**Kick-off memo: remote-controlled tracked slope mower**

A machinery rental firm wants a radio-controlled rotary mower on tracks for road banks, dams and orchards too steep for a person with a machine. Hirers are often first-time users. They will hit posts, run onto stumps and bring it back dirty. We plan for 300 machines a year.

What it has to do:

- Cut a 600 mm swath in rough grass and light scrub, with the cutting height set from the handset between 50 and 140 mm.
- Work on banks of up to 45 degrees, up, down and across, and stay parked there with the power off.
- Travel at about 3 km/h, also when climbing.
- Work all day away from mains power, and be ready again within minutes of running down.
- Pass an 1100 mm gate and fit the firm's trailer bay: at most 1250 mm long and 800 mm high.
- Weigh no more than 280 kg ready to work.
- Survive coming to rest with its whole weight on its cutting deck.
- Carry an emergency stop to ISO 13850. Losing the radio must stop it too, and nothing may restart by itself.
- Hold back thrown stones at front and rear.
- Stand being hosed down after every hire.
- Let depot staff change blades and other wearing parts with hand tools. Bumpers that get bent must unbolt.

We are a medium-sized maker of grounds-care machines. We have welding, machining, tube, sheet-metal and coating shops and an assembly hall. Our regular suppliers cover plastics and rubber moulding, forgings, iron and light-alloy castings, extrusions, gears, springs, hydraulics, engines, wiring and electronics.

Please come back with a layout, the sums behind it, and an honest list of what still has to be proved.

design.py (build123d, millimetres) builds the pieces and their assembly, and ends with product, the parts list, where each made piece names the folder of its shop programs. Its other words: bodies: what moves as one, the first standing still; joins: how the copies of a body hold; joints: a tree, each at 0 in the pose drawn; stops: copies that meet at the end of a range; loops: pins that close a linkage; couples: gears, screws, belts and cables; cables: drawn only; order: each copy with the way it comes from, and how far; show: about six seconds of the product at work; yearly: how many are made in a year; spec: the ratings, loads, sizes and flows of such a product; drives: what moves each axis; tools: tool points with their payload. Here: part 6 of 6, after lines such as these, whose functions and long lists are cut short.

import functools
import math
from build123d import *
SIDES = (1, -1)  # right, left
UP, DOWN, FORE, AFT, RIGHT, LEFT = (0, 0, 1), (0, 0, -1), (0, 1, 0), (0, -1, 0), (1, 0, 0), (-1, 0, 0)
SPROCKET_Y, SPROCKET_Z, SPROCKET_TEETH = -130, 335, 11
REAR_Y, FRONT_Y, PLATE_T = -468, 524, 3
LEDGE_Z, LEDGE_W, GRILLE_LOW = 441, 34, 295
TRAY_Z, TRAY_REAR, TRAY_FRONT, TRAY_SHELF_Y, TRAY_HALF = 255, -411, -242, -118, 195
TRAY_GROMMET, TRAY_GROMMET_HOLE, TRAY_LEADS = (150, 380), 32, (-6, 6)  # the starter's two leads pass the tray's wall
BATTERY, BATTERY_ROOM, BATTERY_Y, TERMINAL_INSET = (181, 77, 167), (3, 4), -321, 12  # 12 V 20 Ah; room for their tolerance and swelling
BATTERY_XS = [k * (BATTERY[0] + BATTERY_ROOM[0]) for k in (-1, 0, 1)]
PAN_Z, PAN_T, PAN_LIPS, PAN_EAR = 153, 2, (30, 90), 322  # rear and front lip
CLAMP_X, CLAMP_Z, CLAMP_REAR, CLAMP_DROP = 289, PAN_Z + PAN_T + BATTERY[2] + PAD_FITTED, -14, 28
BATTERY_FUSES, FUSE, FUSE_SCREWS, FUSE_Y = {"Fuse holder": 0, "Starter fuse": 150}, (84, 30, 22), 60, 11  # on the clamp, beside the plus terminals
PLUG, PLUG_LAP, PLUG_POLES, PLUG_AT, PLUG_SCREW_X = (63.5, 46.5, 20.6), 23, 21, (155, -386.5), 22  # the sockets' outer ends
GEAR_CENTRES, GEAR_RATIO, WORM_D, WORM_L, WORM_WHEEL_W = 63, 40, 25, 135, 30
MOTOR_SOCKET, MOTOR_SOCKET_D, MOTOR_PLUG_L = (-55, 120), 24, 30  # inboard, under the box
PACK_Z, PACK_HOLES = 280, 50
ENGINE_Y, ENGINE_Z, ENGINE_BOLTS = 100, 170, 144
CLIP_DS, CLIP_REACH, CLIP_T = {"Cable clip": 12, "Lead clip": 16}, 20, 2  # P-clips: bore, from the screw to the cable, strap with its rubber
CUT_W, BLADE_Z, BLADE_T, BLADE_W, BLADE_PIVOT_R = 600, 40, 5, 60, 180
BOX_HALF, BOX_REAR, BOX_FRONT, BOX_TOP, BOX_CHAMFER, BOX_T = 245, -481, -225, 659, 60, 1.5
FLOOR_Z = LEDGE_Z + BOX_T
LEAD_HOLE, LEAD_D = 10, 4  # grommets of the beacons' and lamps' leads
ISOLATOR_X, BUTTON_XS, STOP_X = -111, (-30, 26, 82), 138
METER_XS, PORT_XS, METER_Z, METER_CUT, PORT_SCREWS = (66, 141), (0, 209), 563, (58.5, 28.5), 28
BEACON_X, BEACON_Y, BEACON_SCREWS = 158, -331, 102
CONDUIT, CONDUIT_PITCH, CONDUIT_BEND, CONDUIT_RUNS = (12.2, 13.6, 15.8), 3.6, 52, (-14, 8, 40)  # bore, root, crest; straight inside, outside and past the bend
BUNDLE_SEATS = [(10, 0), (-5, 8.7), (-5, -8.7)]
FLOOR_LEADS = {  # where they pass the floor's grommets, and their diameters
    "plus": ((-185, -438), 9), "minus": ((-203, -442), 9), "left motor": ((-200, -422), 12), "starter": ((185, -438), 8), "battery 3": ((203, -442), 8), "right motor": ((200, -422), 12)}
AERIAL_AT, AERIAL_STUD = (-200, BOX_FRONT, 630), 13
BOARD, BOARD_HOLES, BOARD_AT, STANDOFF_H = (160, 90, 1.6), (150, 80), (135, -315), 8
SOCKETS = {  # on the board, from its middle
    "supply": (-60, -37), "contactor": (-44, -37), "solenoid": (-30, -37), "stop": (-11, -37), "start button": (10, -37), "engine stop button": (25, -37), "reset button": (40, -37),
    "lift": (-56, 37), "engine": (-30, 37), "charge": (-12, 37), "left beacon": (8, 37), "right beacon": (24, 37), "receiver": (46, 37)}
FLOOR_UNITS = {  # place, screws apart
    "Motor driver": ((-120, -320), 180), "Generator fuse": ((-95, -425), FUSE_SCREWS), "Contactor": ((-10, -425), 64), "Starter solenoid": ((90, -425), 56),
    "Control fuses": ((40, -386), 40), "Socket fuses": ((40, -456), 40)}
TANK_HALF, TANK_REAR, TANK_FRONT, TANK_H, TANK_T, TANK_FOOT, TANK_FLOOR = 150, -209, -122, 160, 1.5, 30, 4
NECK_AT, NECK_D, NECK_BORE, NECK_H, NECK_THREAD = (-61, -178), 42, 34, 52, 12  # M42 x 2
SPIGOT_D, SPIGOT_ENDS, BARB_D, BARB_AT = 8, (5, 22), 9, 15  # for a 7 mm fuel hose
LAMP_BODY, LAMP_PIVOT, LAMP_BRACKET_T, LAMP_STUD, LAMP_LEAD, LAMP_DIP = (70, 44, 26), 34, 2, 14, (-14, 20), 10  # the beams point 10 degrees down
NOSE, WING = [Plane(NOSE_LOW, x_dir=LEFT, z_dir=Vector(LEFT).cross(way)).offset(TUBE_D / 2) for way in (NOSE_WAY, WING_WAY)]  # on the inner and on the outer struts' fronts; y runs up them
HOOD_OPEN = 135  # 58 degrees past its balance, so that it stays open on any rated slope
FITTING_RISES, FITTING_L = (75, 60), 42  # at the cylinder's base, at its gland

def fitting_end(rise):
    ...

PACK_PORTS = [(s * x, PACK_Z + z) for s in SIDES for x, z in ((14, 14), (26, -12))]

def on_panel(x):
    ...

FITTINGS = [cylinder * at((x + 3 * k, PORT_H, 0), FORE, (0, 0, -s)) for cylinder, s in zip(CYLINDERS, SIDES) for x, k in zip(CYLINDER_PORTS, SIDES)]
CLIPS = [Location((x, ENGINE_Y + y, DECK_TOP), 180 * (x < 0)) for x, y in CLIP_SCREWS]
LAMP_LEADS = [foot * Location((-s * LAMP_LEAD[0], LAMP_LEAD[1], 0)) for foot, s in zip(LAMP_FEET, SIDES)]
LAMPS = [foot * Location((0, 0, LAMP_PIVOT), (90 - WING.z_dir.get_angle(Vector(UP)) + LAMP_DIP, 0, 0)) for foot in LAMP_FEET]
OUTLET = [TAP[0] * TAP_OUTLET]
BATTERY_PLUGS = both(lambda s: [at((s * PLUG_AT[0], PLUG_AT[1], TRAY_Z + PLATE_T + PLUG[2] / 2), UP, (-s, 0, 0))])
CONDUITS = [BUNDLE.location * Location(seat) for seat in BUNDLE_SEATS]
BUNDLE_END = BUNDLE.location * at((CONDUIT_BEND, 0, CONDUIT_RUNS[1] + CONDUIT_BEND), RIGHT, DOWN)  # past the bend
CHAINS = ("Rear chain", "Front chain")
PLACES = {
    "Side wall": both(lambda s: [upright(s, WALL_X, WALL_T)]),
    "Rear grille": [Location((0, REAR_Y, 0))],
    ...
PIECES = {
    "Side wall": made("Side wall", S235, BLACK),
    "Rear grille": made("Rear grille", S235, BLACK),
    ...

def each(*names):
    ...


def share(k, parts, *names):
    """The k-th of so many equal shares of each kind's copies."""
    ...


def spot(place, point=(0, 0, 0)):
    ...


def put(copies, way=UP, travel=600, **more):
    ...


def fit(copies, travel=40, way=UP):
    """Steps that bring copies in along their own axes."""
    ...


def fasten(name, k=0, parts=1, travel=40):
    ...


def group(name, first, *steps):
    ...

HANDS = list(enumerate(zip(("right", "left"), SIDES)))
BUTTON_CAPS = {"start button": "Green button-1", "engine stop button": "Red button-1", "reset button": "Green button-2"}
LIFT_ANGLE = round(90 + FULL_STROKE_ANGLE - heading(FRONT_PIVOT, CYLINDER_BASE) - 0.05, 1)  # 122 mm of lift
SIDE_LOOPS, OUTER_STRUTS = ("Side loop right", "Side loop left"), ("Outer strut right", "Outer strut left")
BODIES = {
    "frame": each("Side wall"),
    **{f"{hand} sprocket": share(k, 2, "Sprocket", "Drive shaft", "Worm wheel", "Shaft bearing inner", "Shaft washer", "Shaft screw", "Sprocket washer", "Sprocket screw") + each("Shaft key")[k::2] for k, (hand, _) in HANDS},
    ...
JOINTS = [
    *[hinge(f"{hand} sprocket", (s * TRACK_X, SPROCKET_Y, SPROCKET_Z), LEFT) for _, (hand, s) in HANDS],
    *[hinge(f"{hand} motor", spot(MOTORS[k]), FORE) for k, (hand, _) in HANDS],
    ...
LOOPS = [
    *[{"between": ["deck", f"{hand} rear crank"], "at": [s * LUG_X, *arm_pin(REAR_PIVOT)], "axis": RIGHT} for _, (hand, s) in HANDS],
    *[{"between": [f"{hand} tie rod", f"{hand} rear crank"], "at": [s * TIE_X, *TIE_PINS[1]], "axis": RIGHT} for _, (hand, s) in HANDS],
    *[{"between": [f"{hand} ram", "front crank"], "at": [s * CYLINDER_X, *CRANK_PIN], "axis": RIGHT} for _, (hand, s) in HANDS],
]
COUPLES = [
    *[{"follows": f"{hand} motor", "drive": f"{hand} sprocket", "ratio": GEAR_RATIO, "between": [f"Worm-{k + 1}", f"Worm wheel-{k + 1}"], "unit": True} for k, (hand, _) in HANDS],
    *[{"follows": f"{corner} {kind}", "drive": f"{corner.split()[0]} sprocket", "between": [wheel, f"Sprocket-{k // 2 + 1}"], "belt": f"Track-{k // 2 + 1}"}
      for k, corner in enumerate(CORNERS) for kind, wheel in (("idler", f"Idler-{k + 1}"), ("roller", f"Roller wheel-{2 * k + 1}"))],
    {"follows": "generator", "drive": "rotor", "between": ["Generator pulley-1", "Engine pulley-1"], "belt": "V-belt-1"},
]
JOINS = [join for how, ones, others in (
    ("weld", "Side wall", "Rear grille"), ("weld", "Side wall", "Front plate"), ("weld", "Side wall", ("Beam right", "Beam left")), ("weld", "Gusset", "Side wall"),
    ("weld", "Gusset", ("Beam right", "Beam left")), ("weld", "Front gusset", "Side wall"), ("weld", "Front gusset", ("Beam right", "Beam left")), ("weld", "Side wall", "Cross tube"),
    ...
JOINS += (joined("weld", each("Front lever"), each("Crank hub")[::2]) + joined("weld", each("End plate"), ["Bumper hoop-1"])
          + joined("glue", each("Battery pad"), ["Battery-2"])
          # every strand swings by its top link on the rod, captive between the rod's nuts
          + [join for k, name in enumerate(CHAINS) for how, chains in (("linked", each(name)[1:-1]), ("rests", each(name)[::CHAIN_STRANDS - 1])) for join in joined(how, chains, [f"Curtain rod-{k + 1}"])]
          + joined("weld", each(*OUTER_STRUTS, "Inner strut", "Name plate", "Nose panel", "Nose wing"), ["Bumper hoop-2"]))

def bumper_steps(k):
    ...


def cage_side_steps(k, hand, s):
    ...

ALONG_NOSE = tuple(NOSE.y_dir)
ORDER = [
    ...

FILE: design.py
    *group("box", ["Box body-1"], put("Box side right-1", RIGHT), put("Box side left-1", LEFT), put(each("Seal rail")), fit(each("Cover nut"), 20), fit(each("Standoff"), 20, DOWN), fit(each("Grommet right", "Grommet left", "Conduit grommet"), 20),
           put("Socket fuses-1", path=[[0, 0, 80], [0, 30, 0], [0, 0, 300]]), put(each(*FLOOR_UNITS)[:-1]), fit(each("Unit screw")), put("Relay board-1"), fit(each("Board screw"), 300), fit(each("Receiver")), fit(each("Receiver screw")), fit(each("Aerial")), fit(each("Aerial nut"), 22),
           *[fit(share(k, 2, "Meter", "Meter display")) for k in range(2)], fit(each("Charging port")), fit(each("Port screw")), put(each("Port nut"), path=[[0, 40, 0], [0, 0, 300]]),
           put("Cover seal-1", (0, -0.5, 0.866), 100),
           [{"put": each("Inner conduit", "Outer conduit"), "in_place": "threaded"}, {"put": each("Cable tie"), "in_place": "tied"}]),
    *put("@box"), *fit(each("Tab washer"), 10), *fit(each("Tab screw")), *fit(each("Tab nut")[:2], 22), *put(each("Tab nut")[2:], path=[[0, -14, 0], [0, 0, 60], [0, -30, 0], [0, 0, 300]]),
    *group("cover", ["Box cover-1"], fit(each("Isolator plate", "Isolator knob")), fit(each("Isolator switch"), 30, DOWN), fit(each("Stop body", "Stop head")), fit(each("Stop contacts"), 30, DOWN),
           *[fit([body, cap], 50) for body, cap in zip(each("Button body"), BUTTON_CAPS.values())], fit(each("Button nut"), 50, DOWN),
           fit(each("Lead grommet")[:2], 20), *[put(share(k, 2, "Beacon base", "Beacon lens", "Beacon guard")) for k in range(2)], fasten("Beacon")),
    *put("@cover", (0, -0.5, 0.866), 300), *fit(each("Cover washer")), *fit(each("Cover screw")),
    *group("tank", ["Tank shell-1"], put("Tank back-1", AFT), put("Tank front-1", FORE), put("Tank neck-1"), put("Tank outlet-1"), put("Fuel cap-1"),
           group("tap", each("Fuel tap", "Tap lever"), put(each("Pick-up hose", "Pick-up weight"), DOWN, 30)), put("@tap", UP, 250)), *put("@tank"), *fit(each("Tank screw")),
    *group("hose", ["Hose end-1"], put("Hose clip-1", AFT, 15)), *put("@hose", FORE, 25),
    *put(each("Tank nut"), path=[[0, 0, -22], [0, 70, 0], [0, 0, 400]]),
    *group("rear bumper", ["Rear bar-1"], bumper_steps(0), put(each("End plate"), FORE, 40), fit(each("Tube cap")[2:])), *put("@rear bumper", AFT, 200), *fasten("Bumper"),
    *[step for k, (hand, s) in HANDS for step in cage_side_steps(k, hand, s)],
    *group("cage", ["Front bar-1"], put("Bumper cheek-1", RIGHT, 120), put("Bumper cheek-2", LEFT, 120), bumper_steps(1), put("Front comb-1", DOWN), put(each("Rod saddle")[3:], FORE, 20), put("Name plate-1", FORE), put(each(*OUTER_STRUTS, "Inner strut"), ALONG_NOSE),
           put("Nose tube-1", ALONG_NOSE), put("@right cage side", RIGHT), put("Knee tube-1", LEFT), put("@left cage side", LEFT), put("Hood rail right-1", LEFT, 60), put("Hood rail left-1", RIGHT, 60),
           fit(each("Tube cap")[:2]), put(each("Nose wing"), tuple(WING.z_dir), 40), fit(each("Nose panel")), put(each("Hinge lug")), fit(each("Rivet nut")), fit(each("Lead grommet")[2:], 20), fit(each("Lamp bracket")), fit(each("Lamp nut"), 22),
           *[fit(share(k, 2, "Work lamp", "Lamp lens"), 60) for k in range(2)], fit(each("Lamp screw"))),
    *put("@cage"), *fasten("Foot"), *put(each("Cheek shim"), UP, 130), *fasten("Cheek"),
    *put(each("Curtain rod"), RIGHT, 750), *[{"put": each(name) + share(k, 2, "Curtain jam nut"), "along": f"Curtain rod-{k + 1}"} for k, name in enumerate(CHAINS)], *fit(each("Curtain nut"), 22),
    *group("hood", ["Hood-1"], put(each("Hood rib"), DOWN, 120), put(each("Knuckle"), FORE), fit(each("Handle")), fasten("Handle")), *put("@hood"),
    *fit(each("Hinge screw"), 50), *fit(each("Hinge washer"), 15), *fit(each("Hinge nut"), 22), *put(each("Knob")),
]


def run(d, corners, body="frame"):
    """Points and directions of a cable that is led round these corners, to a radius of a little over three diameters."""
    points = [Vector(*corner) for corner in corners]
    ways = [(b - a).normalized() for a, b in zip(points, points[1:])]
    marks = [(points[0], ways[0])]
    for corner, u, v in zip(points[1:], ways, ways[1:]):
        back = 3.2 * d * math.tan(math.radians(u.get_angle(v)) / 2)
        marks += [(corner - u * back, u), (corner + v * back, v)]
    return [[body, [round(c, 2) for c in point], [round(c, 4) for c in way]] for point, way in marks + [(points[-1], ways[-1])]]


def cable(d, finish, *corners, on="frame", then=()):
    """then: (body, corners) beyond each free loop."""
    return {"d": d, "finish": finish, "through": run(d, corners, on) + [mark for body, more in then for mark in run(d, more, body)]}


def socket(name, height, aside=0):
    """The last two corners of a lead that is plugged into the board."""
    x, y = BOARD_AT[0] + SOCKETS[name][0] + aside, BOARD_AT[1] + SOCKETS[name][1]
    return (x, y, height), (x, y, LEDGE_Z + STANDOFF_H + BOARD[2] + 6)


def behind(x, depth, out, v=0):
    """The first two corners of a lead from the back of a switch on the panel."""
    return [spot(on_panel(x), (0, v, -z)) for z in (depth, depth + out)]


def through_floor(name, *heights):
    return [(*FLOOR_LEADS[name][0], z) for z in heights]


def through_tray(k):
    return [(TRAY_GROMMET[0] + TRAY_LEADS[k], TRAY_FRONT + y, TRAY_GROMMET[1]) for y in (-40, 12)]


def through_clip(k, *ys, aside=0):
    """Corners on the line through a clip on the deck."""
    x, _, z = spot(CLIPS[k], (CLIP_REACH, 0, CLIP_T + CLIP_DS["Lead clip" if k == 2 else "Cable clip"] / 2))
    return [(x + aside, y, z) for y in ys]


def terminal(k, pole, rise=0):
    return BATTERY_XS[k] + pole * (BATTERY[0] / 2 - TERMINAL_INSET), BATTERY_Y + 4.5 - BATTERY[1] / 2, PAN_Z + PAN_T + BATTERY[2] - 8 + rise


def at_plug(k, pole, out, socket_end=False):
    """The first two corners of a lead from a battery plug, or from its socket; plus lies to the rear."""
    way, end = (-1, 0) if socket_end else (1, 2 * PLUG[0] - PLUG_LAP)
    return [spot(BATTERY_PLUGS[k], (end + way * x, pole * SIDES[k] * PLUG_POLES / 2, 0)) for x in (0, out)]


def at_motor(k):
    """The first two corners of the cable from a motor's plug."""
    return [spot(PLACES["Motor plug"][k], (0, 0, MOTOR_PLUG_L + z)) for z in (0, 12)]


def harness(k, inside, outside, then=()):
    """A cable from its corners in the box, through a conduit, and on round its corners outside."""
    (start, bend, tail), seat = CONDUIT_RUNS, BUNDLE_SEATS[k]
    ends = [spot(CONDUITS[k], (0, 0, z)) for z in (start - 30, bend)], [spot(BUNDLE_END, (*seat, z)) for z in (0, tail + 20)]
    return cable(12, SHEATH, *inside, *ends[0], then=[("frame", ends[1] + outside), *then])


def hose(k):
    """From a cylinder's fitting, forward of the raised silencer and under the cross bar, to the power pack."""
    (_, (hand, s)), (x, z), end, nipple = HANDS[k // 2], PACK_PORTS[k], FITTINGS[k] * fitting_end(FITTING_RISES[k % 2]), FRONT_Y - PLATE_T - 84
    if k % 2:
        arch, below = [spot(end, (0, 0, 40)), (s * 196, 338, 468), (s * 160, 356, 432)], [(s * 125, 368, 322), (s * 100, 372, z), (x, 372, z)]
    else:
        arch, below = [spot(end, (0, 0, 62)), (s * 252, 262, 496), (s * 246, 312, 500), (s * 228, 338, 482)], [(s * 168, 368, 322), (s * 148, 392, z), (x, 392, z)]
    return cable(12, SHEATH, spot(end), *arch, on=f"{hand} cylinder", then=[("frame", below + [(x, nipple, z)])])


def lamp_lead(k):
    """From the power pack's terminals up behind the nose, and through the wing's grommet to the lamp."""
    s, x = SIDES[k], -168 - 12 * k
    back = [spot(LAMP_LEADS[k], (0, 0, z)) for z in (-30, 12)]
    return cable(LEAD_D, SHEATH, (x, 507, PACK_Z + 28), (x, 507, 346 + 12 * k), (-30 - 40 * k, 507, 360 + 12 * k), spot(WING.location, (-s * 70, 22, -34)), *back, spot(LAMPS[k], (-s * LAMP_LEAD[0], 0, -LAMP_BODY[2] / 2)))


LIVE, SHEATH = "red rubber", "black rubber"
FUSE_Z, FUSE_BACK, DRIVER_Z, PORT_Y = CLAMP_Z + PAN_T + 12, BATTERY_Y + FUSE_Y - FUSE[1] / 2, FLOOR_Z + 57, BOX_REAR + 10
LOOP_TOP = 556  # the isolator's leads lie in loops, so that the cover can be laid aside

# 24 V rail: batteries 1 and 2 in series (20 Ah), with a 150 A fuse at the plus terminal and a plug. Ahead of the isolator they are charged at constant voltage
#   by the generator (28 V, 54 A, 10 mm2, 70 A fuse) or through the left socket (15 A fuse).
#   25 mm2 through isolator and contactor to the motor driver, 2 x 60 A; each motor has one plugged cable for its phases (52 A rated, 87 A peak), Hall sensors and brake.
#   The driver frees the brakes (24 V, 0.5 A each) only while it has supply, enable, signal and a command to move, and ramps each start to 0.3 m/s2.
#   It holds each motor to its rated current, and gives the peak for 3 s at most.
#   Its enable lies across the contactor's coil and drops with it, because downhill the motors would keep the driver supplied behind the open contactor.
#   The power pack (8 A, 40 A starting, 20 A fuse) is fed behind the contactor and reversed by its own contactor.
#   The relay board (3 A, 7.5 A fuse) is fed behind the isolator: starter solenoid 0.8 A, work lamps 0.8 A, pack's contactor 0.5 A, main contactor 0.4 A, beacons 0.25 A.
#   Taps on the heavy leads are 16 mm2 as far as their fuses, and 2.5 mm2 beyond.
#   The emergency stop drops a self-holding relay that feeds every coil, opens the contactor's coil by its second contact and earths the ignition by its third:
#   tracks and pump lose their supply, the driver its enable, and the brakes fall in. Twisting it out restarts nothing: the right green button must reset the relay,
#   and the controller closes the contactor only with the sticks at rest. When the radio is lost, it opens the contactor and earths the ignition.
# 12 V rail: battery 3 (20 Ah), with a 125 A fuse at the plus terminal and a plug; 16 mm2 through the solenoid to the starter, 90 A.
#   The engine's coil charges it with 3 A, through the engine's cable, a 5 A fuse on the board and the right socket's 15 A fuse.
#   The generator's minus is its case; a strap from there to the engine block joins the minus of both rails.
# 5 V rail: switching regulator on the relay board, 0.1 A, for its controller and the receiver, which gives the driver its two channels. The controller's program is left out
# Every lead to the deck is longest with the deck down, and hangs in a free loop as it rises.
CABLES = [
    cable(9, SHEATH, terminal(0, 1), terminal(1, -1)),  # series link
    cable(9, LIVE, terminal(1, 1), terminal(1, 1, 29), (34, FUSE_BACK, FUSE_Z)),  # 24 V plus to its fuse
    cable(9, LIVE, *at_plug(1, 1, 32), (-22, -397, FUSE_Z), (-34, FUSE_BACK, FUSE_Z)),  # and on to the plug
    cable(9, SHEATH, *at_plug(1, -1, 30), (-21, -376, 327), (-250, -386, 327), terminal(0, -1)),  # 24 V minus
    cable(8, LIVE, terminal(2, 1), (262, -362, FUSE_Z), (200, -360, FUSE_Z), (184, FUSE_BACK, FUSE_Z)),  # 12 V plus to its fuse
    cable(8, LIVE, *at_plug(0, 1, 32), (19, -397, FUSE_Z), (112, -375, FUSE_Z), (116, FUSE_BACK, FUSE_Z)),  # and on to the plug
    cable(8, SHEATH, *at_plug(0, -1, 27), (24, -376, 322), (92, -368, 322), terminal(2, -1)),  # 12 V minus
    cable(9, LIVE, *at_plug(1, 1, 30, True), *through_floor("plus", 380, 496), (-125, -431, 496), (-125, -431, FLOOR_Z + FUSE[2])),  # socket to the generator fuse's stud
    cable(9, LIVE, *behind(ISOLATOR_X - 14, 64, 39), (-125, -300, LOOP_TOP), (-186, -300, LOOP_TOP), (-186, -385, LOOP_TOP), (-125, -419, 500), (-125, -419, FLOOR_Z + FUSE[2])),  # from there to the isolator
    cable(9, LIVE, *behind(ISOLATOR_X + 14, 64, 39), (-97, -300, LOOP_TOP), (-30, -300, LOOP_TOP), (-24, -425, LOOP_TOP), (-24, -425, 524)),  # isolator to contactor
    cable(9, LIVE, (4, -421, 522), (4, -366, 510), (-38, -366, DRIVER_Z)),  # contactor to driver
    cable(9, SHEATH, *at_plug(1, -1, 48, True), *through_floor("minus", 350, 525), (-70, -456, 535), (-65, -366, 535), (-65, -366, DRIVER_Z + 4)),  # socket to the driver's minus
    cable(8, LIVE, *at_plug(0, 1, 48, True), *through_floor("battery 3", 350, 506), (165, -462, 506), (108, -425, 506)),  # socket to solenoid
    cable(8, LIVE, (76, -425, 511), (76, -425, 540), *through_floor("starter", 540, 408), (132, -385, 396), *through_tray(0),
          then=[("deck", [(191, -125, 175), *through_clip(2, -125, -20, aside=-4), (191, -20, 296), (177, 39.5, 296)])]),  # starter
    cable(8, SHEATH, *at_plug(0, -1, 30, True), (172, -374, 376), *through_tray(1),
          then=[("deck", [(200, -135, 175), *through_clip(2, -135, 50, aside=4), (199, 50, 190), (109, 73, 190)])]),  # its earth
    cable(6, SHEATH, (0, -70, 200), (0, -14, 200), on="deck"),  # strap from generator to engine
    cable(12, SHEATH, *at_motor(0), *through_floor("right motor", SPROCKET_Z + GEAR_CENTRES, 530), (215, -315, 530), (-109, -315, 515), (-109, -361, DRIVER_Z + 2)),  # right motor
    cable(12, SHEATH, *at_motor(1), *through_floor("left motor", SPROCKET_Z + GEAR_CENTRES, DRIVER_Z + 2), (-175, -371, DRIVER_Z + 2)),  # left motor
    harness(0, [], [(-222, -172, 468), (-165, -104, 462), (-153, -98, 441)], [("deck", [(-76, -84, 268), (-50, -99, 259)])]),  # generator
    cable(6, LIVE, spot(CONDUITS[0], (0, 3, CONDUIT_RUNS[0] - 30)), (-150, -322, 600), (-62, -335, 585), (-48, -400, 560), (-62, -425, 495), (-65, -425, FLOOR_Z + FUSE[2])),  # its plus, to its fuse

    cable(6, SHEATH, spot(CONDUITS[0], (0, -3, CONDUIT_RUNS[0] - 30)), (-150, -300, 596), (-66, -325, 580), (-67, -361, DRIVER_Z + 3)),  # its minus
    harness(2, socket("engine", 632)[::-1], [(-240, -150, 484), (-182, -78, 470), (-172, -62, 425)], [("deck", [(-128, 20, 228), (-104, 48, 215)])]),  # ignition and charge
    cable(4, LIVE, *socket("charge", 495)[::-1], (135, -400, 490), (130, -466, 490), (60, -464, 484), (60, -460, FLOOR_Z + 24)),  # charge, to battery 3's side of the socket's fuse
    harness(1, [], [(-248, -180, 462), (-203, -88, 448), (-198, -75, 395)],
            [("deck", [(-195, -85, 180), *through_clip(0, -85, 290), (-195, 305, 132)]), ("frame", [(-190, 445, PACK_Z - 14), (-190, 457, PACK_Z - 8)])]),  # power pack and lamps
    cable(6, SHEATH, *socket("lift", 606)[::-1], spot(CONDUITS[1], (0, 0, CONDUIT_RUNS[0] - 30))),  # its cores for the pack's contactor and the lamps
    *[lamp_lead(k) for k in range(2)],
    cable(8, LIVE, (-24, -421, 516), (-26, -386, 512), (12, -386, 460)),  # ahead of the contactor to the board's fuse
    cable(4, LIVE, (20, -386, FLOOR_Z + 24), (20, -386, 488), *socket("supply", 488, -2)),
    cable(8, LIVE, (8, -425, 516), (50, -400, 510), (62, -386, FLOOR_Z + 24)),  # behind the contactor to the pump's fuse
    cable(4, LIVE, (68, -386, FLOOR_Z + 24), (68, -386, 500), (40, -345, 600), (-150, -335, 622), spot(CONDUITS[1], (0, 3, CONDUIT_RUNS[0] - 30))),  # and on into the pack's cable
    cable(4, SHEATH, (-62, -363, DRIVER_Z + 2), (-52, -300, 590), (-150, -272, 604), spot(CONDUITS[1], (0, -3, CONDUIT_RUNS[0] - 30))),  # the pump's minus
    cable(4, SHEATH, (-63, -361, DRIVER_Z + 2), (-58, -340, DRIVER_Z + 4), (50, -340, DRIVER_Z + 4), *socket("supply", DRIVER_Z + 4, 2)),
    cable(4, SHEATH, (10, -412, 470), (30, -402, 482), *socket("contactor", 482)),
    cable(4, SHEATH, (-22, -404, 470), (-36, -377.5, 470)),  # two cores from the contactor's coil to the driver's enable
    cable(4, SHEATH, (92, -406, 468), (96, -378, 480), *socket("solenoid", 480)),
    cable(6, SHEATH, *behind(STOP_X, 47, 45), *socket("stop", 520)),
    *[cable(4, SHEATH, *behind(x, 37, 20), *socket(name, 560)) for x, name in zip(BUTTON_XS, BUTTON_CAPS)],
    *[cable(LEAD_D, SHEATH, (s * BEACON_X, BEACON_Y, BOX_TOP + 5), (s * BEACON_X, BEACON_Y, 636), (150 + 10 * s, -320, 600), *socket(f"{hand} beacon", 560)) for _, (hand, s) in HANDS],
    cable(4, SHEATH, (-227, -284, 548), (-200, -255, 548), (150, -255, 548), *socket("receiver", 548)),
    cable(3, SHEATH, (-227, -290, 528), (-205, -290, 528), (-205, -290, FLOOR_Z + 52)),  # receiver to driver
    cable(2, SHEATH, (-235, -283, 566), (-235, -283, 574), *[Vector(AERIAL_AT) - back for back in ((0, 22, 50), (0, 22, 0), (0, AERIAL_STUD, 0))]),  # aerial
    *[cable(4, SHEATH, (a, BOX_REAR + 12, METER_Z), (a, BOX_REAR + 32, METER_Z), (b, BOX_REAR + 32, METER_Z), (b, BOX_REAR + 14, METER_Z)) for a, b in zip(METER_XS, PORT_XS)],  # meters
    cable(8, LIVE, (-125, -440, 456), (-115, -466, 456), (-40, -462, 456), (12, -458, 456)),  # 24 V to the sockets' fuses
    cable(8, LIVE, (104, -429, 507), (104, -460, 496), (68, -458, 458)),  # 12 V to the sockets' fuses
    *[cable(4, LIVE, (x, -453, FLOOR_Z + 24), (x, -453, z), (port, PORT_Y, 535), (port, PORT_Y, METER_Z - 4.5)) for x, z, port in zip((20, 60), (505, 525), PORT_XS)],  # sockets
    cable(4, SHEATH, (-62, -371, DRIVER_Z), (-58, -394, 492), (-55, PORT_Y, 492), (-55, PORT_Y, METER_Z), (PORT_XS[0] - 8, PORT_Y, METER_Z)),  # their minus
    cable(4, SHEATH, *[(x, PORT_Y, METER_Z + z) for x, z in zip(PORT_XS[:1] * 2 + PORT_XS[1:] * 2, (4.5, 22, 22, 4.5))]),
    cable(11, SHEATH, *[spot(OUTLET[0], (0, 0, SPIGOT_ENDS[1] + z)) for z in (0, 50)], (-110, -85, 535), (-140, -35, 480), then=[("deck", [(-165, 70, 280), (-100, 190, 280), (-100, 236, 322)])]),  # fuel
    *[hose(k) for k in range(4)],
]


TRACK_TORQUE, TRACK_PEAK, TRACK_SPEED = 102, 170, 450  # at the sprocket, for 3 km/h and banks of 45 degrees, on which the brakes hold it; the peak is for starting and turning
LIFT_TORQUE = 178  # two cylinders at 30 bar on their shortest lever, 42 mm

product = {
    "name": "Radio-controlled tracked slope mower",
    "yearly": 300,
    "pieces": PIECES,
    "bodies": BODIES,
    "joins": JOINS,
    "joints": JOINTS,
    "loops": LOOPS,
    "couples": COUPLES,
    "stops": [{"joint": "hood", "at": HOOD_OPEN, "between": ["Hood-1", "Hinge lug-1"]}],
    "drives": [
        *[{"joint": f"{hand} sprocket", "by": [f"Motor case-{k + 1}", f"Motor rotor-{k + 1}"], "rated": TRACK_TORQUE, "peak": TRACK_PEAK, "speed": TRACK_SPEED, "brake": True} for k, (hand, _) in HANDS],
        {"joint": "lift", "by": ["Cylinder barrel-1", "Cylinder rod-1"], "rated": LIFT_TORQUE, "peak": LIFT_TORQUE, "speed": 8},
        {"joint": "rotor", "by": ["Engine block-1", "Crankshaft-1"], "rated": 24, "peak": 28, "speed": 18000},
    ],
    "tools": [{"on": "Blade carrier-1", "at": [0, ENGINE_Y, BLADE_Z], "payload_kg": 0}],  # it cuts from 40 to 162 mm above the ground
    "order": ORDER,
    "cables": CABLES,
    "show": [
        {"move": {"lift": LIFT_ANGLE}, "seconds": 1.2},
        {"move": {"lift": 15, "rotor": 720}, "seconds": 1},
        {"light": True, "move": {"right sprocket": 360, "left sprocket": 360, "rotor": 3600}, "seconds": 2.2, "steady": True},
        {"move": {"right sprocket": 540, "left sprocket": 180, "rotor": 5400}, "seconds": 1.2, "steady": True},
        {"move": {"lift": 0, "rotor": 5760}, "seconds": 0.6},
    ],
    "spec": {
        "size": [970, 1097, 709],
        "grams": 210000,
        "volts": 24,
        "loads": [{"on": "Blade-1", "newtons": 6600, "way": RIGHT}, {"on": "Deck-1", "newtons": 2300, "way": UP}],  # a blade's pull at speed; the machine grounded on its deck
        "flows": [{"of": "petrol", "bar": 0, "in": [*NECK_AT, LEDGE_Z + TANK_H + 20], "out": spot(OUTLET[0], (0, 0, 18)), "open": {"fuel tap": 0}, "shut": {"fuel tap": 90}, "bore": 4}],
    },
}
